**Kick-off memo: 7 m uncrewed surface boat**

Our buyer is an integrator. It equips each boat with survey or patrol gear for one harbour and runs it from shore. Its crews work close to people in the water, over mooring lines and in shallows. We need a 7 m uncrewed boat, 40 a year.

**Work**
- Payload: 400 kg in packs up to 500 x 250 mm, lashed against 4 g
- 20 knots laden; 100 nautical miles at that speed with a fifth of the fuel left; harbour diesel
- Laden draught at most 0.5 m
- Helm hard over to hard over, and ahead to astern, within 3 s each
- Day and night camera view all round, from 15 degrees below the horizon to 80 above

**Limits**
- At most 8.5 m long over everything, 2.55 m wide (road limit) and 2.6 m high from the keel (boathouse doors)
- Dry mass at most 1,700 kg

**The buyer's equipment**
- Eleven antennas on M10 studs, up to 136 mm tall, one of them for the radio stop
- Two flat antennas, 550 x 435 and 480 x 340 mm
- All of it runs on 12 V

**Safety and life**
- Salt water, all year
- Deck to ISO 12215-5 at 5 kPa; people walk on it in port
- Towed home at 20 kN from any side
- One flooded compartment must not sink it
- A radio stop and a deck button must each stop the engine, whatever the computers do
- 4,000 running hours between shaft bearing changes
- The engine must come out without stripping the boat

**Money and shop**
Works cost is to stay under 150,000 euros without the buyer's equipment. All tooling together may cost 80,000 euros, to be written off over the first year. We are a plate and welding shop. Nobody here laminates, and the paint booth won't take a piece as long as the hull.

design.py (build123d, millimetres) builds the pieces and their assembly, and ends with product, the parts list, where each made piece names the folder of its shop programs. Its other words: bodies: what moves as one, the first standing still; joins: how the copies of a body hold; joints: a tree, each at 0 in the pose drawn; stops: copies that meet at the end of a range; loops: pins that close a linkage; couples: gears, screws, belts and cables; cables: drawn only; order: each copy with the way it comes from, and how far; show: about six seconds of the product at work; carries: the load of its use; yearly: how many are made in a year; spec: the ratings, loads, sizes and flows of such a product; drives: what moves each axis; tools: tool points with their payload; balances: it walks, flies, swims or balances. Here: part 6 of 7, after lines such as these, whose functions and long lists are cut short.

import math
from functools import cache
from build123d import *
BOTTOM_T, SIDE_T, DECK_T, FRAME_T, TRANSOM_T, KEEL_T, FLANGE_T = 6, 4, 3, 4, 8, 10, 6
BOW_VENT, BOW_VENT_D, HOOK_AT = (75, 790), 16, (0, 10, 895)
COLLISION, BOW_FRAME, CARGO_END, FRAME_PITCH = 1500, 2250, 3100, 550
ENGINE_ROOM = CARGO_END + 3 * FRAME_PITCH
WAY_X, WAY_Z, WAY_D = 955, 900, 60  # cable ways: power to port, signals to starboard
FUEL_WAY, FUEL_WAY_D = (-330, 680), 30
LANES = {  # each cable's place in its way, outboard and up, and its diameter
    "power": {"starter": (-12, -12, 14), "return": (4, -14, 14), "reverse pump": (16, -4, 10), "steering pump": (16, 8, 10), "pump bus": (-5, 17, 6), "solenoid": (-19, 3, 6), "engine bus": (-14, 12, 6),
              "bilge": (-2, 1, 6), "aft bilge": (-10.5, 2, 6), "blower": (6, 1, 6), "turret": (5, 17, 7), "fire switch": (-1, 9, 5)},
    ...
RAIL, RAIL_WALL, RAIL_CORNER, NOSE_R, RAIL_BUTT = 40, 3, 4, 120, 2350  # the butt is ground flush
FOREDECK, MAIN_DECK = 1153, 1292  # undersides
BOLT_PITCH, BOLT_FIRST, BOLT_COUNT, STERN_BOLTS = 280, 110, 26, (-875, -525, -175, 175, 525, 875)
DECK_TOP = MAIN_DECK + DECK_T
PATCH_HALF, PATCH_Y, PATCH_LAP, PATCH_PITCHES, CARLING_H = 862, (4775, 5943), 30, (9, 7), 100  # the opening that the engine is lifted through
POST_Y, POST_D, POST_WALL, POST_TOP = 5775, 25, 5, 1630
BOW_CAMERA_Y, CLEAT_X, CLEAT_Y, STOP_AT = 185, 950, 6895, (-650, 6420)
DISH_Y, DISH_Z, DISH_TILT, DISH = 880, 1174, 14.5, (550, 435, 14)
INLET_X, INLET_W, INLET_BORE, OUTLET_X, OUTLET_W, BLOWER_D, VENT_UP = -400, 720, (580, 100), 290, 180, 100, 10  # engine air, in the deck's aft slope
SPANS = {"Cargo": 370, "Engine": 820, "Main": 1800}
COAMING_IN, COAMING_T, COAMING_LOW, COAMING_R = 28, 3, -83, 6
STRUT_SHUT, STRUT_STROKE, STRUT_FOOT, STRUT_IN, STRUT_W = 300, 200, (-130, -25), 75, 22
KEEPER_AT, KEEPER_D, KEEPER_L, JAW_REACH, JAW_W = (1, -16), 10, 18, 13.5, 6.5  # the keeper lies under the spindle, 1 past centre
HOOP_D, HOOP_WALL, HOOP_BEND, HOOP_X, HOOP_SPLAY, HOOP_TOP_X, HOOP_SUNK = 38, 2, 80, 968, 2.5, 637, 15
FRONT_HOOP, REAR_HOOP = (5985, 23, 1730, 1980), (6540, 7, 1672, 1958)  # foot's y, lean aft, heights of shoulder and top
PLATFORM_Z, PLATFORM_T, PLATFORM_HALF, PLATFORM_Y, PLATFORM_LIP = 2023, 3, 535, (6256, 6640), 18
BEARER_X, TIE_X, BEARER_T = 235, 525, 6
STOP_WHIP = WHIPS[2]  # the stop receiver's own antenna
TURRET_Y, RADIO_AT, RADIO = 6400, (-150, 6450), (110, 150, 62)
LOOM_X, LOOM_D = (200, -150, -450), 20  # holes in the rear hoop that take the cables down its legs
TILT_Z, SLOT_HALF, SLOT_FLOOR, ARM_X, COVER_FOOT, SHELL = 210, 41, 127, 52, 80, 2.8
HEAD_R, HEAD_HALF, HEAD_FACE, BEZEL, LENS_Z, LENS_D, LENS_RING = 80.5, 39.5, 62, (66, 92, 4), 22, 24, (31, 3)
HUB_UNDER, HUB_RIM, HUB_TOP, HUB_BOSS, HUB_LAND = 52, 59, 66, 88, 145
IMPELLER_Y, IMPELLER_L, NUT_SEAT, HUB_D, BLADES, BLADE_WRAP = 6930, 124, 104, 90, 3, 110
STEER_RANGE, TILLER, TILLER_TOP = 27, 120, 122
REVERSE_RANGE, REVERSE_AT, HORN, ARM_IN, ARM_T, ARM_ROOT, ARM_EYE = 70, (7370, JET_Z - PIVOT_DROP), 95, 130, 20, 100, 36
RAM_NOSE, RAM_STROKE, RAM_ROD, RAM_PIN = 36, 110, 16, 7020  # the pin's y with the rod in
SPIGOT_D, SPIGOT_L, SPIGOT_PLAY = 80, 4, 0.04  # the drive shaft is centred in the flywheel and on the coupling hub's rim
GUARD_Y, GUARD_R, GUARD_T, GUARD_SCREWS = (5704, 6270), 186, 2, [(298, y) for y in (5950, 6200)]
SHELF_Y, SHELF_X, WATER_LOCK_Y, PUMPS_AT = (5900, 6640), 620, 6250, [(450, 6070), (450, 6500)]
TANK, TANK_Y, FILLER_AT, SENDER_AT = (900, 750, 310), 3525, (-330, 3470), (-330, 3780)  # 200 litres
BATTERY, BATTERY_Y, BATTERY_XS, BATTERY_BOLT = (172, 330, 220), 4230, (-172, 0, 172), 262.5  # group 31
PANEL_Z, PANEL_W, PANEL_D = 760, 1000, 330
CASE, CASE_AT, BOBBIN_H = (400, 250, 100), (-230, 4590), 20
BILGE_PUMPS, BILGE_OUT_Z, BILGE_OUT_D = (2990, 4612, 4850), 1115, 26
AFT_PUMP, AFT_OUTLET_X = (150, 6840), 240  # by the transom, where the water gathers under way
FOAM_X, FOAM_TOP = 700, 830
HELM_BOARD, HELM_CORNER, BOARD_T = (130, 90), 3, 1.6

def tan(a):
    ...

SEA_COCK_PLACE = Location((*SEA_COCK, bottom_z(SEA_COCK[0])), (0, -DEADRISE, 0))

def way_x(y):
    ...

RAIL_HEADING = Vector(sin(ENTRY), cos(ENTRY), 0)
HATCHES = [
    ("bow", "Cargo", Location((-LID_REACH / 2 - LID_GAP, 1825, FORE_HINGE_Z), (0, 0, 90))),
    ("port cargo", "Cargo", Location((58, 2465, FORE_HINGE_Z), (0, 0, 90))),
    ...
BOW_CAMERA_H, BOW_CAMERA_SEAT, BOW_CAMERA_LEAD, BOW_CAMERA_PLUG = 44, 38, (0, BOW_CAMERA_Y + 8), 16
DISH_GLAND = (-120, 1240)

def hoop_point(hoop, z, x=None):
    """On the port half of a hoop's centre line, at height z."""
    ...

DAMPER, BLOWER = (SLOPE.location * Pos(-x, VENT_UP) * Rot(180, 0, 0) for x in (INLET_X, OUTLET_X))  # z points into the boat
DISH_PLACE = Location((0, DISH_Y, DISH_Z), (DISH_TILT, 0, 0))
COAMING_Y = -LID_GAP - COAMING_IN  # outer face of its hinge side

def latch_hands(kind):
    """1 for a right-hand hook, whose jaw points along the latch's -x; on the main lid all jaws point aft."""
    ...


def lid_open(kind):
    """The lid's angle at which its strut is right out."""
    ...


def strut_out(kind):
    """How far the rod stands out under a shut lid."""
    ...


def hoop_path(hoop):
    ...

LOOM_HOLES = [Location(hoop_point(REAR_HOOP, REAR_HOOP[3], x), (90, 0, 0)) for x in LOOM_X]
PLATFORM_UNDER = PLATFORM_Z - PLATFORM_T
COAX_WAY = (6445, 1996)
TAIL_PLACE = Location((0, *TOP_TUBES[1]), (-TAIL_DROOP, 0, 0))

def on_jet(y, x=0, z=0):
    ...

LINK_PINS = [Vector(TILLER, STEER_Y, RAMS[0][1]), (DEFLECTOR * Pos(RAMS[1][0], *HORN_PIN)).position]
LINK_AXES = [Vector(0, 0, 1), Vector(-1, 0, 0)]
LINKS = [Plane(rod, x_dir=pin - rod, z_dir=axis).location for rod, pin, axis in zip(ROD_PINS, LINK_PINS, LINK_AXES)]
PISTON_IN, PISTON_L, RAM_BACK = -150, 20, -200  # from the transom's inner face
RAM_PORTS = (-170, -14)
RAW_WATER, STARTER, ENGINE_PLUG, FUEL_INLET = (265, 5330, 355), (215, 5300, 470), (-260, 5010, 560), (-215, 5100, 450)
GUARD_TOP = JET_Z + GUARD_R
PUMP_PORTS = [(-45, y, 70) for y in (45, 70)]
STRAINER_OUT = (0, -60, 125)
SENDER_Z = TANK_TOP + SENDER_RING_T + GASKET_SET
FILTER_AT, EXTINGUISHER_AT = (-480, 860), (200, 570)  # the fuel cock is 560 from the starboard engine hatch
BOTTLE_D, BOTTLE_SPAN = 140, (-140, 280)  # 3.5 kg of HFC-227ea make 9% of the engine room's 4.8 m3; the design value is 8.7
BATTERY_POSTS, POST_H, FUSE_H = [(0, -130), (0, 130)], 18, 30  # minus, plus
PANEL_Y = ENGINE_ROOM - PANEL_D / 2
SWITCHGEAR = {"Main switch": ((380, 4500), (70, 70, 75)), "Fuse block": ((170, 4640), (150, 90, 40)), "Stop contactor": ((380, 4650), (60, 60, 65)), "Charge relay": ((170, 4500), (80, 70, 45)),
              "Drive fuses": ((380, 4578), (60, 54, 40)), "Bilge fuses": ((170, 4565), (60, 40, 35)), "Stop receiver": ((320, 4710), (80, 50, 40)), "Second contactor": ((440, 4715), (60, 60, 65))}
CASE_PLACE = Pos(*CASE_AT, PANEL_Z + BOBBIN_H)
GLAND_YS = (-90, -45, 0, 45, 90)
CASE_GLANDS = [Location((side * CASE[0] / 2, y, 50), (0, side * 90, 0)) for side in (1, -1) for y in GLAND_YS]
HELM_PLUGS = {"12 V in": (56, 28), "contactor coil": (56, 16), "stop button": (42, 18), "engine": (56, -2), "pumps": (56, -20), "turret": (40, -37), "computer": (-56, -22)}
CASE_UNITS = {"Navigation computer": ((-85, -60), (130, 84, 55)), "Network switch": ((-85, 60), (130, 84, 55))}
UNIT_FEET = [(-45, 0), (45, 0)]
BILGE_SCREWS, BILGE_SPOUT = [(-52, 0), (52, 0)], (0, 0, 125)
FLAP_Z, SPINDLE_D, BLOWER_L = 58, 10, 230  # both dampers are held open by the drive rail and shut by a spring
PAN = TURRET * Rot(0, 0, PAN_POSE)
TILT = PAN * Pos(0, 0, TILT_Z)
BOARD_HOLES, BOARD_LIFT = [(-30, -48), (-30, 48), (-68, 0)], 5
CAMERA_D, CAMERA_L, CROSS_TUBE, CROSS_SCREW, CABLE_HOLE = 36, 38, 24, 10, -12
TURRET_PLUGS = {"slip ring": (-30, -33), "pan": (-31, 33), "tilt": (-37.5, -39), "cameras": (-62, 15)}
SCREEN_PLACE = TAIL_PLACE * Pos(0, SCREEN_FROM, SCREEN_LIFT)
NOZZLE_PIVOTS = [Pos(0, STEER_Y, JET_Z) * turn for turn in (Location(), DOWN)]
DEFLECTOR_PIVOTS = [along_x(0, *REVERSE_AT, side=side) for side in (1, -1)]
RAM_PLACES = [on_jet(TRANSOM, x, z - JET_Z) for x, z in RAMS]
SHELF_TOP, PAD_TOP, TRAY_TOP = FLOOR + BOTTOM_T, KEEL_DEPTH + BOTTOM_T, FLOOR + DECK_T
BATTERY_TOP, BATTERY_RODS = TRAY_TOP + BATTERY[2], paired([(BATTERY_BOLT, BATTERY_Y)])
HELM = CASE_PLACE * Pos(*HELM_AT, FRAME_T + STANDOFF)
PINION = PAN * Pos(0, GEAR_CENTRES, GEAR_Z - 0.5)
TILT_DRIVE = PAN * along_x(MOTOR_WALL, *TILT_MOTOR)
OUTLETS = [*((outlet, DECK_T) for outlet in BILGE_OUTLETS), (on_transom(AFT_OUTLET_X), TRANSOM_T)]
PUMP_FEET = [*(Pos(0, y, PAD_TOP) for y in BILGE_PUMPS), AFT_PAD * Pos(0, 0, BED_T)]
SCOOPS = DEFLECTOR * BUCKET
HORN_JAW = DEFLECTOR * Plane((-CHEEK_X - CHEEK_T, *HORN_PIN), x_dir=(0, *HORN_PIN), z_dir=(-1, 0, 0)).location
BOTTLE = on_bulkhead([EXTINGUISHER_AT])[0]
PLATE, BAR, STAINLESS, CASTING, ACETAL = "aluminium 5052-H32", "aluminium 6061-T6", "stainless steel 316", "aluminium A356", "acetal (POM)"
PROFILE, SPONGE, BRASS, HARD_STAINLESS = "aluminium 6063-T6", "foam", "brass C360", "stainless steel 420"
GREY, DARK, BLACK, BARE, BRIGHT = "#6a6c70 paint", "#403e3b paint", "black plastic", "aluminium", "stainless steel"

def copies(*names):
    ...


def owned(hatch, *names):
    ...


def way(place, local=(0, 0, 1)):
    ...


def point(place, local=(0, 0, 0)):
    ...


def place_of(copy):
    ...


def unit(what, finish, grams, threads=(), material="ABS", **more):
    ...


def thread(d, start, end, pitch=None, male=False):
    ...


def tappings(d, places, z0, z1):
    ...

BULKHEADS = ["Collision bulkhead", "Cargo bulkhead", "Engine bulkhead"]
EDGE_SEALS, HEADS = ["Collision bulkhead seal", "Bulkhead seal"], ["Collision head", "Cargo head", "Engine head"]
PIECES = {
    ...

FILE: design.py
    "Battery": unit("sealed lead battery 12 V 100 Ah, group 31", "#24262a plastic", 30000, tappings(8, BATTERY_POSTS, BATTERY[2] + POST_H, BATTERY[2] + POST_H - 12), "PP"),
    **{name: unit(f"battery terminal fuse {amps} A with cap", "#c0281e plastic", 70, [thread(8, 0, -10, male=True)], BRASS) for name, amps in (("House fuse", 125), ("Start fuse", 300))},
    "Main switch": unit("two-bank battery switch 12 V 300 A", "#c0281e plastic", 320, material="PC"),
    "Fuse block": unit("fuse block 12 ways 100 A with negative bus", BLACK, 330, material="PC"),
    "Drive fuses": unit("fuse box 4 ways: 30, 30, 5 and 7.5 A, with negative bus", BLACK, 140, material="PC"),
    "Bilge fuses": unit("fuse box 4 ways of 7.5 A", BLACK, 80, material="PC"),
    **dict.fromkeys(["Stop contactor", "Second contactor"], unit("sealed contactor 12 V 100 A with mirror contact", BLACK, 400, material="PA6-GF30")),
    "Stop receiver": unit("fail-safe radio stop receiver, 12 V 2 W, relay contact 5 A, IP67", "#d9b21e plastic", 220, material="PC"),
    "Charge relay": unit("charge isolating relay 12 V 160 A", "#1f5fa8 plastic", 380, material="PC"),
    "Bobbin": unit("rubber mount 25 x 20, M6 both ends", "black rubber", 24, [thread(6, 0, 8), thread(6, BOBBIN_H, BOBBIN_H - 8)], "rubber NR"),
    "Navigation computer": unit("fanless navigation computer with inertial unit, 12 V 25 W", "black paint", 800, tappings(4, UNIT_FEET, 0, 8), BAR),
    "Network switch": unit("network switch and video encoder with fused power outlets, 12 V 10 W", "#1f5fa8 paint", 500, tappings(4, UNIT_FEET, 0, 8), BAR),
    "Bilge pump": unit("bilge pump 12 V 4 A with float switch", "white plastic", 450),
}

BODIES = {
    "hull": ["Keel bar-1"],
    "shaft": copies("Crankshaft", "Drive shaft", "Coupling bolt", "Flywheel bolt", "Coupling hub", "Jet shaft", "Impeller", "Shaft key", "Shaft nut", "Thrust bearing inner", "Thrust collar", "Seal sleeve", "Seal bellows", "Seal washer", "Seal circlip"),
    "nozzle": copies("Steering nozzle", "Tiller", "Pivot shim", "Pivot screw", "Link pin-1", "Link nut-1"),
    "steering rod": copies("Ram rod-1", "Fork pin-1"),
    "steering link": copies("Steering link", "Link bush-1", "Link bush-2"),
    "deflector": copies("Deflector scoop", "Deflector plate", "Deflector cheek", "Horn jaw", "Deflector bush", "Deflector anode", "Anode screw", "Link pin-2", "Link nut-2"),
    "reverse rod": copies("Ram rod-2", "Fork pin-2"),
    "reverse link": copies("Reverse link", "Link bush-3", "Link bush-4"),
    "yoke": copies("Pan hub", "Pan bearing outer", "Home switch", "Slip ring rotor", "Pan stepper", "Tilt stepper", "Pan motor screw", "Tilt motor screw", "Turret board", "Board spacer", "Turret board screw", "Yoke", "Yoke screw", "Belt", "Tilt seal",
                   "Tilt bearing outer", "Arm cover", "Cover screw"),
    "pan rotor": copies("Pan stepper rotor-1", "Pan pinion", "Pinion screw"),
    "tilt rotor": copies("Tilt stepper rotor-1", "Motor pulley", "Pulley screw-1"),
    "hook": copies("Snap hook"),
    "inlet flap": copies("Inlet flap"),
    "blower flap": copies("Blower flap"),
    "head": copies("Camera head", "Head ring", "Shaft grommet", "Tilt shaft", "Tilt pulley", "Pulley screw-2", "Tilt bearing inner", "Cross screw", "Bezel", "Day camera", "Thermal camera", "Lens ring", "Bezel screw", "Magnet-2"),
}


def joint(name, kind, on, moves, place, axis=(0, 0, 1), span=None, **more):
    return {"name": name, "type": kind, "on": on, "moves": moves, "at": point(place), "axis": way(place, axis), **({"range": list(span)} if span else {}), **more}


JOINTS = [
    joint("impeller", "hinge", "hull", "shaft", on_jet(IMPELLER_Y)),  # anticlockwise from astern, as the engine turns
    joint("steer", "hinge", "hull", "nozzle", NOZZLE_PIVOTS[0], span=(-STEER_RANGE, STEER_RANGE)),
    joint("steering ram", "slide", "hull", "steering rod", RAM_PLACES[0], span=(-RAM_STROKE / 2, RAM_STROKE / 2)),
    joint("steering link", "hinge", "steering rod", "steering link", LINKS[0]),
    joint("reverse", "hinge", "hull", "deflector", DEFLECTOR_PIVOTS[1], span=(0, REVERSE_RANGE)),
    joint("reverse ram", "slide", "hull", "reverse rod", RAM_PLACES[1], span=(0, RAM_STROKE)),
    joint("reverse link", "hinge", "reverse rod", "reverse link", LINKS[1]),
    joint("pan", "hinge", "hull", "yoke", PAN),
    joint("pan rotor", "hinge", "yoke", "pan rotor", PINION),
    joint("tilt", "hinge", "yoke", "head", TILT, (-1, 0, 0), (-20, 90)),
    joint("tilt rotor", "hinge", "yoke", "tilt rotor", TILT_DRIVE, (0, 0, -1)),
    joint("mooring hook", "ball", "hull", "hook", Pos(*HOOK_AT) * Pos(0, 0, 70), slack=True),  # it hangs on its strop
    joint("inlet damper", "hinge", "hull", "inlet flap", DAMPER * Pos(0, 0, FLAP_Z), (1, 0, 0), (0, 90), holds_by=copies("Inlet damper", "Inlet flap")),
    joint("blower damper", "hinge", "hull", "blower flap", BLOWER * Pos(0, 0, FLAP_Z), (1, 0, 0), (0, 90), holds_by=copies("Blower", "Blower flap")),
]
LOOPS = [{"between": [link, body], "at": list(pin), "axis": list(axis)} for link, body, pin, axis in zip(("steering link", "reverse link"), ("nozzle", "deflector"), LINK_PINS, LINK_AXES)]


def join(how, first, second):
    """Each of the first with the one second, or pair by pair."""
    first, second = (copies(*[names] if isinstance(names, str) else names) for names in (first, second))
    return [[a, second[k * len(second) // len(first)], how] for k, a in enumerate(first)]


def weld(one, *others):
    return [[a, b, "weld"] for a in copies(one) for b in copies(*others)]


def rail_at(place):
    return "Stern rail-1" if place.X in STERN_BOLTS else f"{'Bow' if place.Y < RAIL_BUTT else 'Gunwale'} rail-{1 + (place.X < 0)}"


BOTTOMS, SIDES, DECK_SIDES = ["Bottom plate-1", "Bottom plate starboard-1"], ["Side plate-1", "Side plate starboard-1"], ["Deck side-1", "Deck side starboard-1"]
CROSS_FRAMES = copies("Collision bulkhead", "Bow frame", "Cargo bulkhead", "Frame", "Engine bulkhead")
HOOPS = ["Front hoop-1", "Rear hoop-1"]
FORE_BEAMS, HOOD_PLATES, ARMS = ["Peak beam", "Fore beam", "Hold beam"], ["Inlet weir", "Outlet weir", "Vent hood", "Outlet hood"], ["Deflector arm", "Deflector arm starboard"]
JOINS = [
    *weld("Keel bar", *CROSS_FRAMES, *BOTTOMS, *SIDES, "Pad plate", "Stem eye", "Bilge pad"), *join("weld", "Stem eye", SIDES), *weld("Gunwale flange", *BULKHEADS, "Collision cap", "Bulkhead cap"), *join("weld", ["Collision cap", "Bulkhead cap"], BULKHEADS),
    *(pair for plate in BOTTOMS + SIDES for pair in weld(plate, *CROSS_FRAMES)),
    *weld("Inner stringer", *CROSS_FRAMES[1:]), *weld("Outer stringer", *CROSS_FRAMES[2:]),
    *join("weld", "Inner stringer", BOTTOMS), *join("weld", "Outer stringer", BOTTOMS), *join("weld", "Web", "Inner stringer"), *join("weld", "Web", BOTTOMS), *join("weld", "Web", SIDES),
    *join("weld", "Chine flat", BOTTOMS), *join("weld", "Chine flat", SIDES), *join("weld", "Gunwale flange", SIDES), *weld("Transom flange", "Gunwale flange", "Transom"),
    *weld("Chine flat", *BULKHEADS),  # seal-welded all round in its slots, which keeps the bulkheads watertight
    *weld("Keel bar", "Chine flat"), *weld(*copies("Gunwale flange")), *weld(*DECK_SIDES), *weld("Nose rail", *DECK_SIDES), *join("weld", "Sponson step", "Sponson sole"),  # seal welds at the stem, the nose and the steps' feet
    *join("weld", "Sponson plate", SIDES), *join("weld", "Sponson plate", "Chine flat"), *join("weld", "Sponson step", SIDES), *join("weld", "Sponson sole", SIDES), *join("weld", "Sponson step", "Sponson plate"), *join("weld", "Sponson sole", "Sponson plate"),
    *weld("Transom", *BOTTOMS, *SIDES, "Chine flat", "Sponson plate", "Inner stringer", "Outer stringer", "Intake plate"), *weld("Intake duct", "Pump flange", "Bearing boss"), *weld("Intake plate", *BOTTOMS, "Pad plate", "Aft bilge pad"), *weld("Pad plate", *BOTTOMS),
    *join("weld", "Engine bed", "Inner stringer"), *weld("Cargo floor", "Inner stringer", "Outer stringer", "Cargo kerb", "Lashing eye"), *weld("Battery tray", "Inner stringer"), *weld("Tank shell", "Inner stringer", "Tank end", "Tank baffle", "Tank top"), *weld("Tank top", "Tank baffle", "Tank end", "Tank neck", "Breather neck", "Sender ring"),
    *weld("Pump shelf", "Inner stringer-1", "Outer stringer-1"), *weld("Exhaust shelf", "Inner stringer-2", "Outer stringer-2"), *weld("Control shelf", "Engine bulkhead"),
    *weld("Nose rail", "Bow rail"), *join("weld", "Bow rail", "Gunwale rail"), *weld("Gunwale rail", "Stern rail", "Stern ledge"), *join("weld", DECK_SIDES, "Bow rail"), *join("weld", DECK_SIDES, "Gunwale rail"),
    *weld("Foredeck", *DECK_SIDES, *HEADS[:2], *FORE_BEAMS, "Dish cheek", "Camera pad", "Main deck", "Cargo coaming"), *(pair for side in DECK_SIDES for pair in weld(side, *HEADS, *FORE_BEAMS, "Main beam")),
    *weld("Bow rail", "Collision head", "Fore beam"), *weld("Gunwale rail", *HEADS[1:], "Hold beam"), *weld("Carling", "Engine head", "Main beam-2"),
    *weld("Main deck", *DECK_SIDES, "Stern ledge", "Engine head", "Main beam", "Carling", "Jet hatch frame", *HOOD_PLATES, "Hood cheek", "Main coaming"), *weld("Stern ledge", "Stern rail"),
    *join("weld", "Hood cheek", ["Vent hood", "Outlet hood"]), *join("weld", "Hood cheek", ["Inlet weir", "Outlet weir"]),
    *weld("Engine patch", "Patch beam", "Post foot", "Engine coaming"), *weld("Post foot", "Deck post"), *weld("Jet hatch", "Jet hatch rib"), *weld("Lid beam", "Main lid", *owned("main", "Lid rib")),
    *(pair for hoop in HOOPS for pair in weld(hoop, "Lower rung", "Upper rung", "Bearer", "Arch tie")), *join("weld", "Arch foot", HOOPS), *weld("Platform", "Bearer", "Arch tie", "Pedestal tube"), *weld("Pedestal tube", "Pedestal plate"), *weld("Rear hoop", "Tail frame", "Panel bearer"), *weld("Tail frame", "Panel bearer"),
    *weld("Outlet cone", "Nozzle ear", *ARMS, "Arm rib"), *join("weld", "Arm rib", ARMS), *weld("Deflector cheek-2", "Horn jaw"), *weld("Steering nozzle", "Tiller"), *weld("Transom", "Hull anode"),
    *weld("Deflector plate", "Deflector scoop", "Deflector cheek"), *weld(*copies("Deflector scoop")), *weld("Intake grate", "Inner grate bar", "Outer grate bar"),
    # bedded in marine sealant
    *join("glue", "Bow rail", "Gunwale flange"), *join("glue", "Gunwale rail", "Gunwale flange"), *join("glue", "Nose rail", "Gunwale flange"), *join("glue", "Stern rail", "Transom flange"), *join("glue", ["Arch foot", "Deck filler"], "Main deck"),
    *join("glue", "Intake duct", "Intake plate"), *join("glue", ["Battery vent", "Tank vent"], "Deck side starboard"),
    *join("glue", ["Pump flange", "Ram body", "Exhaust outlet"], "Transom"), *join("glue", "Sea inlet", "Bottom plate"), *join("glue", "Bilge outlet", [*["Deck side starboard"] * len(BILGE_PUMPS), "Transom"]),
    *join("glue", "Inspection port", ["Deck side", "Collision bulkhead"]), *join("glue", "Bow camera", "Foredeck"),
    # bedded in a silicone that peels off for service
    *join("glue", "Engine patch", "Main deck"), *join("glue", "Turret base", "Pedestal plate"), *join("glue", ["Pan hub", "Arm cover"], "Yoke"), *join("glue", "Bezel", "Camera head"), *join("glue", ["Day camera", "Thermal camera"], "Bezel"),
    # bonded
    *join("glue", "Foam block", SIDES), *join("glue", "Case seal", "Case lid"), *join("glue", "Slip ring", "Pan post"), *join("glue", "Tilt bearing outer", "Yoke"), *join("glue", "Tilt bearing inner", "Tilt shaft"),
    *join("glue", EDGE_SEALS, HEADS), *join("glue", "Jet hatch seal", "Main deck"), *join("glue", "Home switch", ["Pan hub", "Yoke"]), *join("glue", "Magnet", ["Pan gear", "Camera head"]),
    *([sleeve, rail_at(place_of(sleeve).position), "press"] for sleeve in copies("Rail sleeve")),
    *join("press", "Rail plug", "Gunwale rail"), *join("press", "Hoop grommet", "Rear hoop"), *join("press", "Shaft grommet", "Tilt shaft"), *join("press", ["Wear ring", "Ring insulator"], ["Ring insulator", "Pump housing"]), *join("press", ["Cutless bearing", "Stator dowel"], "Stator"), *join("press", ["Pivot bush", "Deflector bush"], ["Nozzle ear", "Deflector cheek"]),
    *join("press", "Link bush", ["Steering link", "Reverse link"]), *join("press", "Seal seat", "Bearing housing"), *join("press", "Seal bellows", "Jet shaft"), *join("press", "Thrust bearing inner", "Jet shaft"), *join("press", "Thrust bearing outer", "Bearing housing"),
    *join("press", ["Grease seal", "Cap seal"], ["Bearing housing", "Bearing cap"]), *join("press", "Seal sleeve", "Coupling hub"), *join("press", "Pan seal", "Turret base"), *join("press", "Pan bearing outer", "Pan hub"), *join("press", "Pan bearing inner", "Pan post"), *join("press", "Tilt seal", "Yoke"),
    *join("snap", "Grommet", ["Bow frame", "Bow frame", "Frame-1", "Frame-1", "Frame-2", "Frame-2", *(f"Web-{k + side}" for k in (1, 2, 3) for side in (0, 3))]), *join("snap", "Platform grommet", "Platform"),
    *join("snap", "Bow transit", BULKHEADS[:2]), *join("snap", "Bilge transit", "Cargo bulkhead"), *join("snap", ["Power transit", "Signal transit", "Fuel grommet"], "Engine bulkhead"),
    *join("snap", "Post circlip", "Pan post"), *join("snap", "Seal circlip", "Jet shaft"),
]


def put(names, way_in, travel):
    return {"put": copies(*[names] if isinstance(names, str) else names) if names[0] != "@" else [names], "from": list(way_in), "travel": travel}


def first(name):
    return {"put": copies(name)}


def each(names, way_in, travel):
    return [put(copy, way_in, travel) for copy in copies(*[names] if isinstance(names, str) else names)]


def driven(names, travel, local=(0, 0, 1)):
    """Steps for copies that come in along their own axis; those that share a way share a step."""
    ways = {}
    for copy in copies(*[names] if isinstance(names, str) else names):
        ways.setdefault(tuple(way(place_of(copy), local)), []).append(copy)
    return [put(group, way_in, travel) for way_in, group in ways.items()]


def fed(names, *moves):
    """Steps for copies that reach their place round a corner; moves in x go to the copy's own side."""
    return [{"put": [copy], "path": [[math.copysign(x, place_of(copy).position.X + 0.1), y, z] for x, y, z in moves]} for copy in copies(*[names] if isinstance(names, str) else names)]


def pairwise(names, way_in, travel):
    """A port and a starboard copy, each from its side."""
    x, y, z = way_in
    return [put(copy, (side * x, y, z), travel) for copy, side in zip(copies(*[names] if isinstance(names, str) else names), (1, -1))]


def group(name, steps, way_in=None, travel=0, path=None):
    return [{"group": name, "steps": steps}, {"put": ["@" + name], "path": path} if path else put("@" + name, way_in, travel)]


UP, UNDER, AFT, FORWARD, PORT = (0, 0, 1), (0, 0, -1), (0, 1, 0), (0, -1, 0), (1, 0, 0)
STOPS, HATCH_WELDS, HATCH_STEPS = [], {kind: [] for kind in SPANS}, []
for name, kind, place in HATCHES:
    lid_copy, lid_body = owned(name, f"{kind} lid")[0], f"{name} lid"
    halves = owned(name, f"{kind} coaming")
    nearest = lambda copy, local: min(halves, key=lambda half: ((place_of(half) * Pos(0, 0, -100)).position - (place_of(copy) * Pos(*local)).position).length)
    BODIES[lid_body] = owned(name, f"{kind} lid", f"{kind} seal", "Lid lug", "Lid rib", "Latch body", "Latch screw", "Strut head bolt", "Strut head nut") + (copies("Lid beam", "Lid pull", "Pull screw") if kind == "Main" else [])
    latches = {f"{name} latch {k + 1}": cam for k, cam in enumerate(owned(name, "Left latch cam", "Latch cam"))}
    struts = list(zip(owned(name, "Strut tube"), owned(name, "Strut rod")))
    JOINTS.append(joint(f"{name} hatch", "hinge", "hull", lid_body, place, (-1, 0, 0), (0, lid_open(kind)), after=dict.fromkeys(latches, 90), holds_by=list(struts[0])))
    STOPS.append({"joint": f"{name} hatch", "at": lid_open(kind), "between": list(struts[0])})
    for (latch, cam), housing, hand in zip(latches.items(), owned(name, "Latch body"), latch_hands(kind)):
        BODIES[latch] = [cam]
        JOINTS.append(joint(latch, "hinge", lid_body, latch, place_of(cam), (0, 0, hand), (0, 90), holds_by=[housing, cam]))
    for k, (cylinder, rod) in enumerate(struts):
        strut = f"{name} strut {k + 1}"
        BODIES[strut], BODIES[strut + " rod"] = [cylinder], [rod]
        JOINTS += [joint(strut, "hinge", "hull", strut, place_of(cylinder), (1, 0, 0)), joint(strut + " rod", "slide", strut, strut + " rod", place_of(rod), span=(0, round(STRUT_STROKE - strut_out(kind), 2)))]
        LOOPS.append({"between": [strut + " rod", lid_body], "at": point(place_of(rod), (0, 0, STRUT_SHUT)), "axis": way(place, (1, 0, 0))})
    JOINS += [*weld(lid_copy, *owned(name, "Lid lug", "Lid rib")), *join("glue", owned(name, f"{kind} seal"), lid_copy), *weld(*halves),
              *([copy, nearest(copy, (0, COAMING_Y, 0)), "weld"] for copy in owned(name, "Coaming lug", "Strut lug")), *([copy, nearest(copy, (0, 0, -COAMING_IN)), "weld"] for copy in owned(name, "Keeper"))]
    HATCH_WELDS[kind] += [*each(halves, UP, 140), put(owned(name, "Coaming lug"), way(place, AFT), 20), put(owned(name, "Strut lug"), UP, 120), *driven(owned(name, "Keeper"), 20)]
    unhook = JAW_REACH + KEEPER_D / 2 + 2
    aside = way(place, (0, -unhook, 0) if kind == "Main" else (unhook, 0, 0))
    HATCH_STEPS += [
        put(owned(name, "Hinge washer"), way(place, PORT), 10),
        *group(lid_body, [first(lid_copy), put(owned(name, "Lid rib"), UNDER, 60), *([put("Lid beam", UNDER, 60)] if kind == "Main" else []), put(owned(name, "Lid lug"), way(place, AFT), 20), put(owned(name, f"{kind} seal"), UNDER, 130),
                          *(put([housing, cam], UNDER, 50) for housing, cam in zip(owned(name, "Latch body"), latches.values())), *driven(owned(name, "Latch screw"), 12),
                          *([put("Lid pull", FORWARD, 20), *driven("Pull screw", 30)] if kind == "Main" else [])], path=[aside, [0, 0, 120]]),
        *driven(owned(name, "Hinge bolt"), 35), *driven(owned(name, "Hinge nut"), 14), *(put(pair, UNDER, 150) for pair in struts),
        *driven(owned(name, "Strut foot bolt", "Strut head bolt"), 42), *driven(owned(name, "Strut foot nut", "Strut head nut"), 15),
    ]

TURRET_STEPS = [
    first("Turret base"), put("Pan seal", UP, 20), put("Pan post", UP, 70), put("Pan gear", UP, 60), put("Magnet-1", UP, 10), *driven("Post screw", 50), put(["Slip ring", "Slip ring rotor"], UP, 30),
    *group("hub", [
        first("Pan hub"), put(["Pan bearing inner-1", "Pan bearing outer-1"], UNDER, 20), put(["Pan bearing inner-2", "Pan bearing outer-2"], UP, 20), put("Home switch-1", UP, 20),
        *group("pan drive", [{"put": ["Pan stepper-1", "Pan stepper rotor-1"]}, put("Pan pinion", UNDER, 25), *driven("Pinion screw", 8)], UP, 50), *driven("Pan motor screw", 22),
        put("Board spacer", UP, 10), put("Turret board", UP, 30), *driven("Turret board screw", 15)], UP, 60),
    put("Post circlip", UP, 10),
    *group("yoke", [
        first("Yoke"), {"put": ["Tilt stepper-1", "Tilt stepper rotor-1"], "path": [way(PAN, (-26, 0, 0)), [0, 0, -80]]}, *driven("Tilt motor screw", 12), *driven("Tilt seal", 15),
        *(put([f"Tilt bearing inner-{k}", f"Tilt bearing outer-{k}"], way(place_of(f"Tilt seal-{k}")), 10) for k in (1, 2)),
        *driven("Home switch-2", 15), *group("head", [first("Camera head"), *driven("Head ring", 10), {"put": ["Magnet-2"], "path": [way(PAN, (33, 0, 0)), way(PAN, (0, -50, 0))]}], UP, 170),
        put("Tilt shaft", way(PAN, (-1, 0, 0)), 130), *driven(["Cross screw", "Shaft grommet"], 60),
        *group("cameras", [first("Bezel"), put(["Day camera", "Thermal camera"], way(PAN, AFT), 10), *driven("Lens ring", 10)], way(PAN, FORWARD), 50), *driven("Bezel screw", 12),
        put(["Motor pulley", "Tilt pulley"], way(PAN, PORT), 20), *driven("Pulley screw", 10), {"put": ["Belt-1"], "in_place": "wound"}, *driven("Arm cover", 35, PORT), *driven("Cover screw", 25)], UP, 70),
    *driven("Yoke screw", 10),
]
ARCH_STEPS = [
    first("Front hoop"), put(["Lower rung", "Upper rung"], AFT, 40), put("Rear hoop", AFT, 40), *(put(f"Arch foot-{k + 1}", (side * tan(HOOP_SPLAY), -tan(hoop[1]), -1), 50) for k, (hoop, side) in enumerate((hoop, side) for hoop in (FRONT_HOOP, REAR_HOOP) for side in (1, -1))),
    put(["Bearer", "Arch tie"], UP, 40), put("Tail frame", way(TAIL_PLACE, AFT), 40), put("Panel bearer", way(TAIL_PLACE), 18), put("Platform", UP, 40), *each(["Pedestal tube", "Pedestal plate"], UP, 20), put("Platform grommet", UNDER, 15), *driven("Hoop grommet", 15),
    put("Radio", UNDER, 80), *driven("Radio screw", 12), put(["Whip antenna", "Stub antenna"], UP, 20), *driven("Antenna nut", 15), put("Stern antenna", way(TAIL_PLACE, (0, 0.7, 0.7)), 60), *driven("Stern antenna screw", 40),
    *group("turret", TURRET_STEPS, UP, 30), *fed("Turret bolt", (0, 0, -15), (100, 0, 0), (0, 0, 400)),
]
FRONT_NUTS = [nut for nut in copies("Patch nut") if place_of(nut).position.Y < PATCH_Y[0]]
DECK_STEPS = [
    first("Nose rail"), *pairwise("Bow rail", RAIL_HEADING, 40), *each("Gunwale rail", AFT, 40), put("Stern rail", AFT, 50), put("Stern ledge", UP, 30), put([*HEADS, "Fore beam", "Hold beam"], UP, 60),
    *pairwise(DECK_SIDES, (0.3, 0, 1), 60), put(["Peak beam", "Main beam"], UNDER, 300), put("Carling", UP, 120), put("Main deck", UP, 60), put("Foredeck", UP, 60),
    *HATCH_WELDS["Cargo"], *HATCH_WELDS["Main"], put(["Camera pad", "Jet hatch frame"], UNDER, 20), put("Dish cheek", UP, 20), put(HOOD_PLATES[:2], UP, 30), put("Hood cheek", UP, 30), put(HOOD_PLATES[2:], UP, 200),
    *group("patch", [first("Engine patch"), put("Patch beam", UNDER, 20), *HATCH_WELDS["Engine"], put("Post foot", UP, 10), put("Deck post", UP, 30)], UP, 130), *driven("Patch bolt", 18),
    {"put": FRONT_NUTS, "path": [[0, 0, -14], [0, 40, 0], [0, 0, -300]]}, *driven([nut for nut in copies("Patch nut") if nut not in FRONT_NUTS], 12),
    put(EDGE_SEALS, UNDER, 50), *driven(["Battery vent", "Tank vent"], 30), *driven(["Battery vent nut", "Tank vent nut"], 25),
    put("Rail sleeve", UNDER, 45), put("Rail plug", AFT, 20), *driven("Deck gland", 12), *driven("Deck gland nut", 10), put("Foredeck antenna", way(DISH_PLACE), 30), *driven("Antenna screw", 30), put("Bow camera", UP, 20), *driven("Bow camera screw", 55),
    *driven("Inspection port-1", 20), *driven(copies("Port screw")[:4], 15), put("Cleat", UP, 20), *driven("Cleat screw", 25), put("Deck camera", UP, 25), *driven("Camera set screw", 10),
    put(["Stop button", "Deck filler"], UP, 70), put(["Stop button nut", "Filler nut"], UNDER, 70), *driven(copies("Bilge outlet")[:3], 30), *driven(copies("Bilge outlet nut")[:3], 26),
    put(["Blower", "Blower flap"], way(BLOWER), 20), put(["Inlet damper", "Inlet flap"], way(DAMPER), 20), *driven(["Blower screw", "Damper screw"], 15),
    put("Jet hatch seal", UP, 20), *group("jet hatch", [first("Jet hatch"), put("Jet hatch rib", UNDER, 20)], UP, 60), *driven("Jet hatch screw", 20),
    *HATCH_STEPS, *group("arch", ARCH_STEPS, UP, 60), *driven("Arch bolt", 25), *driven("Arch nut", 14),
]
ORDER = [
    first("Keel bar"), put("Inner stringer", UP, 50), put("Outer stringer", UP, 50), *each(CROSS_FRAMES, UP, 400), put("Web", UP, 100), *pairwise(BOTTOMS, (0.5, -0.2, -1), 100), put("Pad plate", UNDER, 30), put("Intake plate", UNDER, 30),
    *pairwise("Chine flat", (1, 0, 0), 120), *pairwise(SIDES, (1, 0, 0), 100), *pairwise("Gunwale flange", (1, 0, 0), 120), put("Transom", AFT, 100), put("Transom flange", UP, 30),
    *pairwise("Sponson sole", (1, 0, 0), 50), *pairwise("Sponson step", (1, 0, 0), 50), *pairwise("Sponson plate", (1, 0, 0), 50), *pairwise("Stem eye", (1, -0.3, -0.3), 30), put("Hull anode", AFT, 10),
    put("Aft bilge pad", UP, 20), put(["Bilge pad", "Engine bed", "Cargo floor", "Pump shelf", "Exhaust shelf"], UP, 60), put(["Cargo kerb", "Lashing eye", "Battery tray"], UP, 60),
    *group("tank", [first("Tank shell"), put("Tank top", UP, 30), put("Tank baffle-2", FORWARD, 390), put("Tank baffle-1", FORWARD, 200), put("Tank baffle-3", AFT, 200),
                    put("Tank end-1", AFT, 20), put("Tank end-2", FORWARD, 20), put(["Tank neck", "Breather neck", "Sender ring"], UP, 30)], UP, 800), put("Control shelf", FORWARD, 40), put(["Collision cap", "Bulkhead cap"], UP, 30),
    *group("intake", [first("Intake duct"), put("Pump flange", AFT, 20), put("Bearing boss", FORWARD, 20)], path=[[0, -60, 0], [0, 0, 1000]]), *driven("Foot screw", 25), *driven("Flange screw", 30),
    *({"put": copies("Foam block")[k:k + 6], "path": [[-side * 60, 0, 0], [0, 0, 800]]} for k, side in ((0, 1), (6, -1))), put("Grommet", AFT, 15),
    put(["Bow transit", "Bilge transit", "Power transit", "Signal transit", "Fuel grommet"], AFT, 40), *driven("Inspection port-2", 45), *driven(copies("Port screw")[4:], 45),
    {"put": ["Bilge pump-4"], "path": [[0, 0, 40], [20, 0, 0], [0, 0, 1000]]}, *driven(["Bilge screw-7", "Bilge screw-8"], 15), *driven("Bilge outlet-4", 30),
    {"put": ["Bilge outlet nut-4"], "path": [way(OUTLETS[3][0], (0, 0, -26)), [0, -160, 0], [0, 0, 300]]},
    *driven("Bow vent", 15), *driven("Bow vent nut", 10), *driven("Fender", 20), *driven("Fender bolt", 45), *driven("Fender nut", 15),
    *group("grate", [first("Intake grate"), put(["Inner grate bar", "Outer grate bar"], UP, 20), *driven("Grate anode", 10), *driven("Grate anode screw", 20)], UNDER, 50), *driven("Grate bolt", 30),
    *group("rotor", [first("Jet shaft"), put("Shaft key-2", PORT, 15), put("Impeller", AFT, 220), put("Shaft nut-2", AFT, 110), put("Seal circlip", FORWARD, 250), put("Seal washer", FORWARD, 250)], AFT, 1040),
    put("Seal bellows", FORWARD, 260),
    *group("bearing", [first("Bearing housing"), put("Seal seat", AFT, 35), put("Housing ring", AFT, 15), put("Grease nipple", UP, 10), put("Grease seal", FORWARD, 70), put("Thrust collar", FORWARD, 75),
                       *(put([f"Thrust bearing inner-{k}", f"Thrust bearing outer-{k}"], FORWARD, 55) for k in (1, 2))], FORWARD, 240),
    {"put": ["Shaft key-1"], "path": [[60, 0, 0], [0, 0, 900]]}, *group("cap", [first("Bearing cap"), put("Cap seal", AFT, 25), put("Grease relief", UNDER, 10)], FORWARD, 125), *driven("Bearing bolt", 135),
    *group("coupling", [first("Coupling hub"), put("Seal sleeve", AFT, 30)], FORWARD, 120), put("Shaft nut-1", FORWARD, 25),
    *group("pump", [first("Pump housing"), put("Ring insulator", AFT, 120), put("Wear ring", AFT, 120), *driven("Ring screw", 15)], AFT, 200), *group("stator", [first("Stator"), put("Cutless bearing", FORWARD, 75), put(["Stator dowel", "Cone anode"], AFT, 12), *driven("Cone anode screw", 60)], AFT, 90),
    *group("outlet", [first("Outlet cone"), put(["Nozzle ear", *ARMS], AFT, 30), put("Arm rib", UP, 80), *driven("Pivot bush", 16, UNDER)], AFT, 90), *driven("Tie bolt", 230),
    *group("nozzle", [first("Steering nozzle"), put("Tiller", (0.7, 0, 0.7), 30)], AFT, 120), put("Pivot shim", AFT, 40), *driven("Pivot screw", 40),
    *({"put": [f"Ram body-{k}", f"Ram rod-{k}"], "path": [[0, -260, 0], [0, 0, 750]]} for k in (1, 2)), *each("Ram nut", AFT, 150),
    *group("steering link", [first("Steering link"), put(["Link bush-1", "Link bush-2"], UP, 10)], PORT, 50), *driven("Fork pin-1", 30), *driven("Link pin-1", 65), *driven("Link nut-1", 18),
    *driven("Deflector shim", 10),
    *group("deflector", [first("Deflector plate-1"), *each(["Deflector scoop", "Deflector plate-2"], way(SCOOPS), 20), put("Deflector cheek", way(SCOOPS, FORWARD), 100), put("Horn jaw", way(HORN_JAW), 20),
                         *driven("Deflector bush", 25, UNDER), *driven("Deflector anode", 10), *driven("Anode screw", 25)], AFT, 200), *driven("Deflector screw", 50),
    *group("reverse link", [first("Reverse link"), put(["Link bush-3", "Link bush-4"], PORT, 10)], UP, 50), *driven("Fork pin-2", 30), *driven("Link pin-2", 65), *driven("Link nut-2", 18),
    put("Sea inlet", way(SEA_COCK_PLACE, UNDER), 40), put("Sea strainer", way(SEA_COCK_PLACE), 40), put("Drive shaft", FORWARD, 40), *fed("Coupling bolt", (0, -48, 0), (70, 0, 0), (0, 0, 900)),
    put("Engine mount", UP, 20), *driven("Mount screw", 20), put("Levelling nut", UP, 60), {"put": ["Engine-1", "Crankshaft-1"], "path": [[0, -SPIGOT_L - 1, 0], [0, 0, 1000]]},
    *fed("Mount nut", (0, 0, 28), (280, 0, 0), (0, 0, 700)), *fed("Flywheel bolt", (0, 32, 0), (40, 0, 0), (0, 0, 900)), put("Shaft guard", UP, 140), *driven("Guard screw", 15),
    put("Hydraulic pump", UP, 30), *driven("Pump screw", 15), put("Water lock", UP, 30), *driven("Water lock screw", 15), put("Exhaust outlet", AFT, 75), put("Exhaust nut", FORWARD, 70),
    put("Sender gasket", UP, 10), put("Fuel sender", UP, 320), *driven("Sender screw", 15), put(["Fuel filter", "Extinguisher"], AFT, 40), *driven(["Wall screw", "Extinguisher bolt"], 45), *fed("Extinguisher nut", (0, -350, 0), (0, 0, 700)),
    *each(["Bilge pump-1", "Bilge pump-3"], UP, 1000), *fed(["Bilge pump-2", "Bilge screw-3", "Bilge screw-4"], (0, 0, 300), (0, -300, 0), (0, 0, 700)), *each([f"Bilge screw-{k}" for k in (1, 2, 5, 6)], UP, 15),
    *each("Battery", UP, 60), put(["House fuse", "Start fuse"], UP, 15), put("Battery bar", UP, 30), *driven("Battery rod", 260), *fed(["Battery nut-1", "Battery nut-2"], (0, 0, -20), (0, 185, 0), (0, 0, 340), (0, -100, 0), (0, 0, 600)), put(["Battery nut-3", "Battery nut-4"], UP, 18), {"put": ["Stop receiver-1", "Second contactor-1"], "path": [[0, 0, 20], [0, -60, 0], [0, 0, 600]]}, put([name for name in SWITCHGEAR if name not in ("Stop receiver", "Second contactor")], UP, 20), *driven("Switchgear screw", 15), put("Bobbin", UP, 20), *fed("Bobbin foot screw", (0, 0, -25), (0, -330, 0), (0, 0, 400)),
    *group("controls", [first("Control case"), *driven("Case gland", 10), put(list(CASE_UNITS), UP, 110), *driven("Unit screw", 12), put("Helm spacer", UP, 20), put("Helm board", UP, 100), *driven("Helm screw", 20)], UP, 30), *driven("Bobbin head screw", 12),
    *group("case lid", [first("Case lid"), put("Case seal", UNDER, 30)], UP, 30), *driven("Case screw", 10),
    *group("deck", DECK_STEPS, UP, 400), *driven("Deck bolt", 62), *each("Deck nut", UNDER, 16), put("Snap hook", FORWARD, 30),
]


def cable(d, finish, *corners, radius=None):
    """A run through its corners, each turned with a round bend. A corner is a point of the hull, or (body, point)."""
    stations = [(c[0], Vector(*c[1])) if isinstance(c[0], str) else ("hull", Vector(*c)) for c in corners]
    ways = [(b - a).normalized() for (_, a), (_, b) in zip(stations, stations[1:])]
    marks = [(*stations[0], ways[0])]
    for (body, corner), before, after in zip(stations[1:], ways, ways[1:]):
        reach = (radius or 3.2 * d) * tan(before.get_angle(after) / 2)
        marks += [(body, corner - before * reach, before), (body, corner + after * reach, after)] if reach > 0.3 else [(body, corner, after)]
    marks.append((*stations[-1], ways[-1]))
    return {"d": d, "finish": finish, "through": [[body, [round(v, 2) for v in place], [round(v, 4) for v in heading]] for body, place, heading in marks]}


def beside(place, dx=0, dy=0, dz=0):
    return (place[0] + dx, place[1] + dy, place[2] + dz)


def level(place, z):
    return (place[0], place[1], z)


def terminal(name, dx, dy, dz):
    """On a piece of switchgear, from the middle of its foot."""
    return beside((*SWITCHGEAR[name][0], PANEL_Z), dx, dy, dz)


def gland(side, k):
    return point(CASE_PLACE * CASE_GLANDS[k + len(GLAND_YS) * (side < 0)], (0, 0, 25))


def battery_post(k, plus):
    return (BATTERY_XS[k], BATTERY_Y + BATTERY_POSTS[plus][1], BATTERY_TOP + POST_H)


LANE = {name: slot for lanes in LANES.values() for name, slot in lanes.items()}


def lane(name, y, side=1):
    """A cable's place in the row of ways along one side."""
    return (side * (way_x(y) + LANE[name][0]), y, WAY_Z + LANE[name][1])


def laid(name, finish, *corners, radius=None):
    """A cable or hose of the size that its way is pierced for."""
    return cable(LANE[name][2], finish, *corners, radius=radius)


def into_lane(start, name, end_y, side=1):
    """From a terminal outboard over the foam, then along the ways to end_y."""
    entry = lane(name, start[1], side)
    rise = [level(start, entry[2])] if abs(start[0]) < 300 else [(side * 520, *start[1:]), (side * 600, *entry[1:])]
    return [start, *rise, entry, lane(name, end_y, side)]


def from_gland(side, k, name, end_y):
    start = gland(side, k)
    entry = lane(name, start[1], side)
    return [start, beside(start, side * 30), (start[0] + side * 60, *entry[1:]), entry, lane(name, end_y, side)]


def to_bow(k, name):
    """Forward through the starboard ways into the forepeak."""
    return [*from_gland(-1, k, name, CARGO_END - 60), *(beside(lane(name, y, -1), dy=dy) for y in (BOW_FRAME, COLLISION) for dy in (40, -40))]


def arch_way(x, aft=0):
    """Into a leg of the rear hoop, and along its top to the hole at x; aft of its centre line, where two share a leg."""
    foot, shoulder, top = (Vector(math.copysign(p.X, x), p.Y, p.Z) for p in hoop_path(REAR_HOOP)[:3])
    below = foot - (shoulder - foot).normalized() * 120
    return [(p.X, p.Y + aft, p.Z) for p in (below, shoulder, top, hoop_point(REAR_HOOP, REAR_HOOP[3], x))]


def up_the_arch(side, k, name, aft=0):
    run = arch_way(LOOM_X[side < 0], aft)
    return [*from_gland(side, k, name, round(run[0][1])), *run]


def down_to(start, x, z, end):
    """Out of a lane, down the foam's face and over to a terminal that looks up."""
    return [(x, *start[1:]), (x, start[1], z), level(end, z), end]


def on_pump(k, dx, dy, dz):
    return beside((*PUMPS_AT[k], SHELF_TOP), dx, dy, dz)


def pump_lead(start, k, dx, dy):
    end = on_pump(k, dx, dy, 125)
    return [*start, *down_to(start[-1], FOAM_X - 10 + dx / 3 - 12, 490 + dx, end)]


def bilge_lead(start, x, y):
    pump = (36, y, PAD_TOP + 70)
    return [*start, (x, *start[-1][1:]), (x, start[-1][1], 380), (110, y, 380), (110, *pump[1:]), pump]


def ram_hose(pump, port, ram, k, x, z):
    start, end = on_pump(pump, *PUMP_PORTS[port]), point(RAM_PLACES[ram], (0, -35, RAM_PORTS[k]))
    return cable(10, RUBBER, start, (x, *start[1:]), (x, start[1], z), (x if ram == 0 else end[0] + 80 * k, (start[1], end[1])[ram == 0], z), *([(end[0] + 80, end[1], z)] if ram and k else []), level(end, z), end)


def coax(k, antenna):
    """From an antenna's stud through the slot of a bearer to the radio."""
    side, z, y = math.copysign(1, antenna[0]), COAX_WAY[1] - 2, COAX_WAY[0] - 30 + 12 * k
    return cable(3, RUBBER, (*antenna, PLATFORM_Z - 14), (*antenna, z), (side * (BEARER_X + 16), y, z), (RADIO_AT[0] + side * RADIO[0] / 2, y, z))


def helm_plug(name):
    return point(HELM, (*HELM_PLUGS[name], BOARD_T + 8))


def on_unit(name, dx, dy, dz):
    """On a box in the control case, from the middle of its foot."""
    return beside(point(CASE_PLACE, (*CASE_UNITS[name][0], FRAME_T)), dx, dy, dz)


def over_the_units(k, end, side=-1):
    """The cores of a cable, in through its gland and under the case's lid."""
    start, z = gland(side, k), CASE_LEADS_Z
    return cable(4, SHEATH, start, beside(start, -side * 40), level(beside(start, -side * 62), z), (end[0], start[1], z), level(end, z), end)


def turret_run(*corners):
    return [("yoke", point(PAN, c)) for c in corners]


def plug(name, dx=0, dy=0):
    return beside((*TURRET_PLUGS[name], HUB_TOP + BOARD_LIFT + BOARD_T + 8), dx, dy)


def camera_lead(side):
    """Up inside the starboard cover and through the hollow tilt shaft."""
    start, z = plug("cameras", dy=2 * side), 1.4 * side
    inside = [(-ARM_X + 20, 0, z), (CABLE_HOLE, 0, z), (CABLE_HOLE, -13, z), (CABLE_HOLE + 2, CAMERA_L - HEAD_FACE, 9 * side)]
    return cable(2.5, RUBBER, *turret_run(start, level(start, 120), (-ARM_X - 15, 2 * side, 170), (-ARM_X - 15, 0, TILT_Z + z)), *(("head", point(TILT, c)) for c in inside))


RED, RUBBER, SHEATH, PALE = "#b3261e rubber", "black rubber", "#55585c rubber", "#d8d6cf rubber"
SENDER_SIDE = (SENDER_AT[0], SENDER_AT[1] + 16, SENDER_Z + 20)
FILTER_AXIS = (FILTER_AT[0], ENGINE_ROOM + FRAME_T + 55, FILTER_AT[1] + 20)
STRAINER_SPOUT = point(SEA_COCK_PLACE, STRAINER_OUT)
CASE_LEADS_Z = PANEL_Z + BOBBIN_H + 78
AFT_SPOUT, AFT_OUTLET = point(PUMP_FEET[3], BILGE_SPOUT), OUTLETS[3][0]


def fuel_way(name):
    """From the tank's sender aft under the control shelf, to just ahead of its hole in the engine bulkhead."""
    dx, dz = -LANE[name][0], LANE[name][1]
    start, hole = beside(SENDER_SIDE, dx, 0, dz), (FUEL_WAY[0] + dx, ENGINE_ROOM, FUEL_WAY[1] + dz)
    return [start, (start[0], ENGINE_ROOM - 300, start[2]), beside(hole, dy=-120)]

# Supply, all 12 V with the return wired, none through the hull
#   start rail: Battery-3, through its 300 A fuse and the main switch to the starter, 300 A, 50 mm2; the engine's 150 A alternator charges it
#   house rail: Battery-1 and Battery-2, 200 Ah, charged through the charge relay; 125 A fuse, main switch, fuse block, 100 A, 25 mm2
#   bilge rail, always live: from the 125 A fuse, ahead of the main switch, 25 mm2, to the bilge fuses
#   drive rail: fuse block (70 A) through both contactors in series, 25 mm2, to the drive fuses, and 25 mm2 back from their negative bus: 30 A for each hydraulic pump, 5 A for the fuel solenoid, 7.5 A for the blower and both dampers
#   control rail: fuse block (30 A) to the network switch, which feeds computer, radio, antennas, cameras and the helm board, 3 A, 3.3 V for its logic
#   turret rails, from the helm board up the port leg of the arch and through the slip ring: 2 A for logic and cameras, and 2 A behind the stop button for the motors
# Drives, sensors and what reaches them
#   engine: its own controller, on the helm board's CAN bus, with speed, oil and temperature senders and the fuel level sender
#   steering and reverse rams: the CAN servo driver on each pump, 25 A, 2 x 4 mm2; lock valves are their brakes; each ram's sensor goes to its driver
#   pan and tilt steppers: an A4988 each on the turret board, which chops 1.2 A a phase and draws 0.5 A; encoders and home switches share the motors' plugs
#   stop receiver: 2 A from the fuse block, and a whip of its own; its contact opens on command or when its signal is lost, whatever computer and helm board do
#   stop button, stop receiver, the extinguisher's pressure switch and the helm board's watchdog switch: in series with both contactors' coils; each stops engine, pumps and blower, and lets the springs shut both dampers
#   both contactors: mirror contacts, which the helm board reads over the coils' lead
#   four bilge pumps, 4 A each, 2 x 1.5 mm2: a 7.5 A bilge fuse each; they have float switches
#   bow and deck cameras, radio and the foredeck's flat antenna: network switch; the arch's flat antenna: radio; whips and stubs: coax to the radio
#   day and thermal cameras: a video pair each, through the turret board and slip ring to the network switch's encoder
# A lead's two or more cores are drawn as one; cable ties, lugs and the hoses' double clamps are left out
CABLES = [
    *(cable(12, colour, beside(battery_post(k, plus), 9, 0, -8), beside(battery_post(k + 1, plus), -9, 0, -8)) for k, plus, colour in ((0, True, RED), (0, False, RUBBER), (1, False, RUBBER))),
    *(cable(14, RED, post, level(post, end[2]), (end[0], post[1], end[2]), end) for post, end in ((beside(battery_post(1, True), dz=FUSE_H), terminal("Main switch", -18, -35, 55)), (beside(battery_post(2, True), dz=FUSE_H), terminal("Main switch", 18, -35, 28)))),
    laid("starter", RED, *into_lane(terminal("Main switch", 35, -10, 40), "starter", 4860), (420, 4860, WAY_Z - 12), (420, 4860, STARTER[2]), (420, STARTER[1] + 40, STARTER[2]), beside(STARTER, 57.5, 40)),
    laid("return", RUBBER, *into_lane(battery_post(2, False), "return", 4890), (450, 4890, WAY_Z - 14), (450, 4890, 440), (450, 5200, 440), (165, 5200, 440)),
    cable(10, RUBBER, post := battery_post(0, False), level(post, PANEL_Z + 20), (50, post[1], PANEL_Z + 20), terminal("Fuse block", -120, -20, 20), terminal("Fuse block", -75, -20, 20)),
    cable(10, RED, terminal("Main switch", -35, 22, 25), terminal("Main switch", -85, 22, 25), terminal("Fuse block", 125, -20, 25), terminal("Fuse block", 75, -20, 25)),
    *(cable(10, RED, terminal("Charge relay", 40, dy, 25), terminal("Main switch", -35, dy, 25)) for dy in (-20, 0)),
    cable(4, RUBBER, terminal("Charge relay", 35, 35, 25), terminal("Fuse block", 35, -45, 25)),  # its coil's return to the negative bus
    cable(10, RED, terminal("Fuse block", 75, 20, 25), terminal("Stop contactor", -30, 10, 25)),
    cable(10, RED, start := terminal("Stop contactor", -15, 10, 65), beside(start, dz=50), beside(end := terminal("Second contactor", -15, 15, 65), dz=50), end),
    cable(10, RED, start := terminal("Second contactor", 15, -15, 65), beside(start, dz=50), beside(end := terminal("Drive fuses", 15, 5, 40), dz=75), end),
    cable(4, SHEATH, start := terminal("Stop contactor", 30, 15, 52), ((end := terminal("Second contactor", 0, -30, 52))[0], *start[1:]), end),  # from coil to coil
    cable(10, RUBBER, start := terminal("Drive fuses", -15, 0, 40), beside(start, dz=50), beside(end := terminal("Fuse block", 55, -30, 40), dz=50), end),
    cable(10, RED, post := beside(battery_post(1, True), 13, 0, FUSE_H / 2), beside(post, 72), level(beside(post, 72), PANEL_Z + 20), (post[0] + 72, *(end := terminal("Bilge fuses", -30, 0, 20))[1:]), end),
    cable(10, RUBBER, terminal("Bilge fuses", 0, 20, 20), terminal("Fuse block", 0, -45, 20)),
    cable(8, SHEATH, gland(1, 4), level(end := terminal("Fuse block", -55, 40, 40), gland(1, 4)[2]), end),
    cable(5, SHEATH, gland(1, 3), terminal("Stop contactor", -100, -15, 70), terminal("Stop contactor", -60, -15, 52), terminal("Stop contactor", -30, -15, 52)),
    *(cable(4, SHEATH, start := gland(1, k), beside(start, -48), level(helm_plug(name), start[2]), helm_plug(name)) for k, name in enumerate(("turret", "pumps", "engine", "contactor coil"))),
    cable(8, SHEATH, gland(1, 4), level(on_unit("Network switch", 65, 30, 0), gland(1, 4)[2])),
    cable(4, RED, start := on_unit("Network switch", 65, -10, 40), (helm_plug("12 V in")[0] - 40, *start[1:]), level(helm_plug("12 V in"), start[2]), helm_plug("12 V in")),
    cable(3, SHEATH, start := helm_plug("computer"), level(start, (end := on_unit("Navigation computer", 65, 0, 36))[2]), end),
    *(cable(5, colour, on_unit("Navigation computer", dx, 42, 30), on_unit("Network switch", dx, -42, 30)) for dx, colour in ((30, SHEATH), (45, RED))),
    *(over_the_units(k, on_unit("Network switch", dx, dy, 55)) for k, dx, dy in ((0, 40, -30), (1, 20, -30), (2, 0, -30), (3, -20, 10))),
    over_the_units(4, helm_plug("stop button")),
    over_the_units(0, on_unit("Network switch", 52, -10, 55), side=1),  # the turret's two video pairs
    *(laid(name, SHEATH, *pump_lead(into_lane(terminal("Drive fuses", 30, dy, 30), name, PUMPS_AT[k][1] + at_y), k, 15, at_y)) for k, dy, name, at_y in ((0, -18, "reverse pump", -80), (1, -4, "steering pump", -30))),
    laid("pump bus", SHEATH, *pump_lead(from_gland(1, 1, "pump bus", PUMPS_AT[0][1] - 40), 0, -10, -40)),
    cable(6, SHEATH, on_pump(0, 35, -30, 104), on_pump(0, 90, -30, 104), on_pump(1, 90, -70, 104), on_pump(1, 35, -70, 104)),
    *(laid(name, SHEATH, *start, (x, *start[-1][1:]), (x, start[-1][1], ENGINE_PLUG[2]), (x, *ENGINE_PLUG[1:]))
      for name, start, x in (("solenoid", into_lane(terminal("Drive fuses", 30, 9, 30), "solenoid", 4800), ENGINE_PLUG[0] + 50), ("engine bus", from_gland(1, 2, "engine bus", 4800), ENGINE_PLUG[0] + 25))),
    laid("fire switch", SHEATH, *into_lane(terminal("Stop contactor", 30, 0, 30), "fire switch", (end := point(BOTTLE, (0, BOTTLE_SPAN[1], BOTTLE_D / 2 + 10)))[1]), level(end, lane("fire switch", end[1])[2]), end),
    cable(5, SHEATH, start := terminal("Fuse block", 75, 38, 20), beside(start, 12), beside(end := terminal("Stop receiver", -40, -15, 20), -12), end),
    cable(5, SHEATH, start := terminal("Stop receiver", 40, 0, 25), ((end := terminal("Stop contactor", 15, 30, 25))[0], *start[1:]), end),
    laid("stop antenna", SHEATH, *into_lane(terminal("Stop receiver", -25, 0, 40), "stop antenna", (leg := arch_way(LOOM_X[2]))[0][1], -1), *leg,
         point(LOOM_HOLES[2], (0, 0, 50)), (*STOP_WHIP, REAR_HOOP[3]), (*STOP_WHIP, PLATFORM_Z - 14)),
    cable(5, SHEATH, start := point(RAM_PLACES[0], (0, 0, RAM_BACK)), (start[0], (end := on_pump(1, -35, -50, 104))[1], start[2]), end),
    cable(5, SHEATH, start := point(RAM_PLACES[1], (0, 0, RAM_BACK)), beside(start, dy=-60), (start[0], GUARD_Y[1] + 100, z := GUARD_TOP + 10), (start[0], (end := on_pump(0, -35, -50, 104))[1], z), (GUARD_R + 60, end[1], z), beside(end, -60), end),
    laid("bilge", SHEATH, *bilge_lead(into_lane(terminal("Bilge fuses", -7, -12, 35), "bilge", BILGE_PUMPS[0] + 40), 820, BILGE_PUMPS[0])),
    cable(6, SHEATH, start := terminal("Bilge fuses", -21, -12, 35), level(start, 850), (start[0], PANEL_Y - PANEL_D / 2 - 15, 850), (start[0], PANEL_Y - PANEL_D / 2 - 15, 620), (start[0], BILGE_PUMPS[1], 620), (start[0], BILGE_PUMPS[1], PAD_TOP + 70),
          (36, BILGE_PUMPS[1], PAD_TOP + 70)),
    laid("bilge", SHEATH, *bilge_lead(into_lane(terminal("Bilge fuses", 7, 0, 35), "bilge", BILGE_PUMPS[2] - 25), 660, BILGE_PUMPS[2])),
    laid("aft bilge", SHEATH, *(start := into_lane(terminal("Bilge fuses", 21, 12, 35), "aft bilge", AFT_PUMP[1] - 70)), *down_to(start[-1], 560, 330, point(PUMP_FEET[3], (-70, -70, 70))), point(PUMP_FEET[3], (-25, -25, 70))),
    laid("blower", SHEATH, *into_lane(terminal("Drive fuses", 30, 19, 30), "blower", 6560), point(BLOWER, (-150, 0, 65)), point(BLOWER, (-56, 0, 65))),
    cable(5, SHEATH, point(BLOWER, (BLOWER_D / 2 + 50, 0, FLAP_Z)), point(DAMPER, (-INLET_BORE[0] / 2 - 70, 0, FLAP_Z))),
    laid("stop button", SHEATH, *(start := from_gland(-1, 4, "stop button", STOP_AT[1] + 50)), level(start[-1], 1200), (*STOP_AT, 1200), (*STOP_AT, DECK_TOP - 40)),
    laid("deck camera", SHEATH, *(start := from_gland(-1, 3, "deck camera", 4900)), level(start[-1], z := MAIN_DECK - CARLING_H - 20), (0, 4900, z), (0, POST_Y, z), (0, POST_Y, POST_TOP)),  # it unplugs under the post
    laid("bow camera", SHEATH, *to_bow(1, "bow camera"), (-400, 1000, 1045), (*BOW_CAMERA_LEAD, 1045), (*BOW_CAMERA_LEAD, FOREDECK + DECK_T)),
    laid("foredeck antenna", SHEATH, *to_bow(0, "foredeck antenna"), (*DISH_GLAND, 1050), (*DISH_GLAND, DISH_Z + (DISH_GLAND[1] - DISH_Y) * tan(DISH_TILT))),
    laid("radio", SHEATH, *up_the_arch(-1, 2, "radio", 8), point(LOOM_HOLES[1], (0, 0, 50)), (RADIO_AT[0], RADIO_AT[1] + RADIO[1] / 2, REAR_HOOP[3] + 10), radius=25),
    cable(7, SHEATH, (x := RADIO_AT[0] + 30, RADIO_AT[1] + RADIO[1] / 2, PLATFORM_UNDER - 25), point(SCREEN_PLACE, (x, -35, 12)), point(SCREEN_PLACE, (x, 0, 12))),
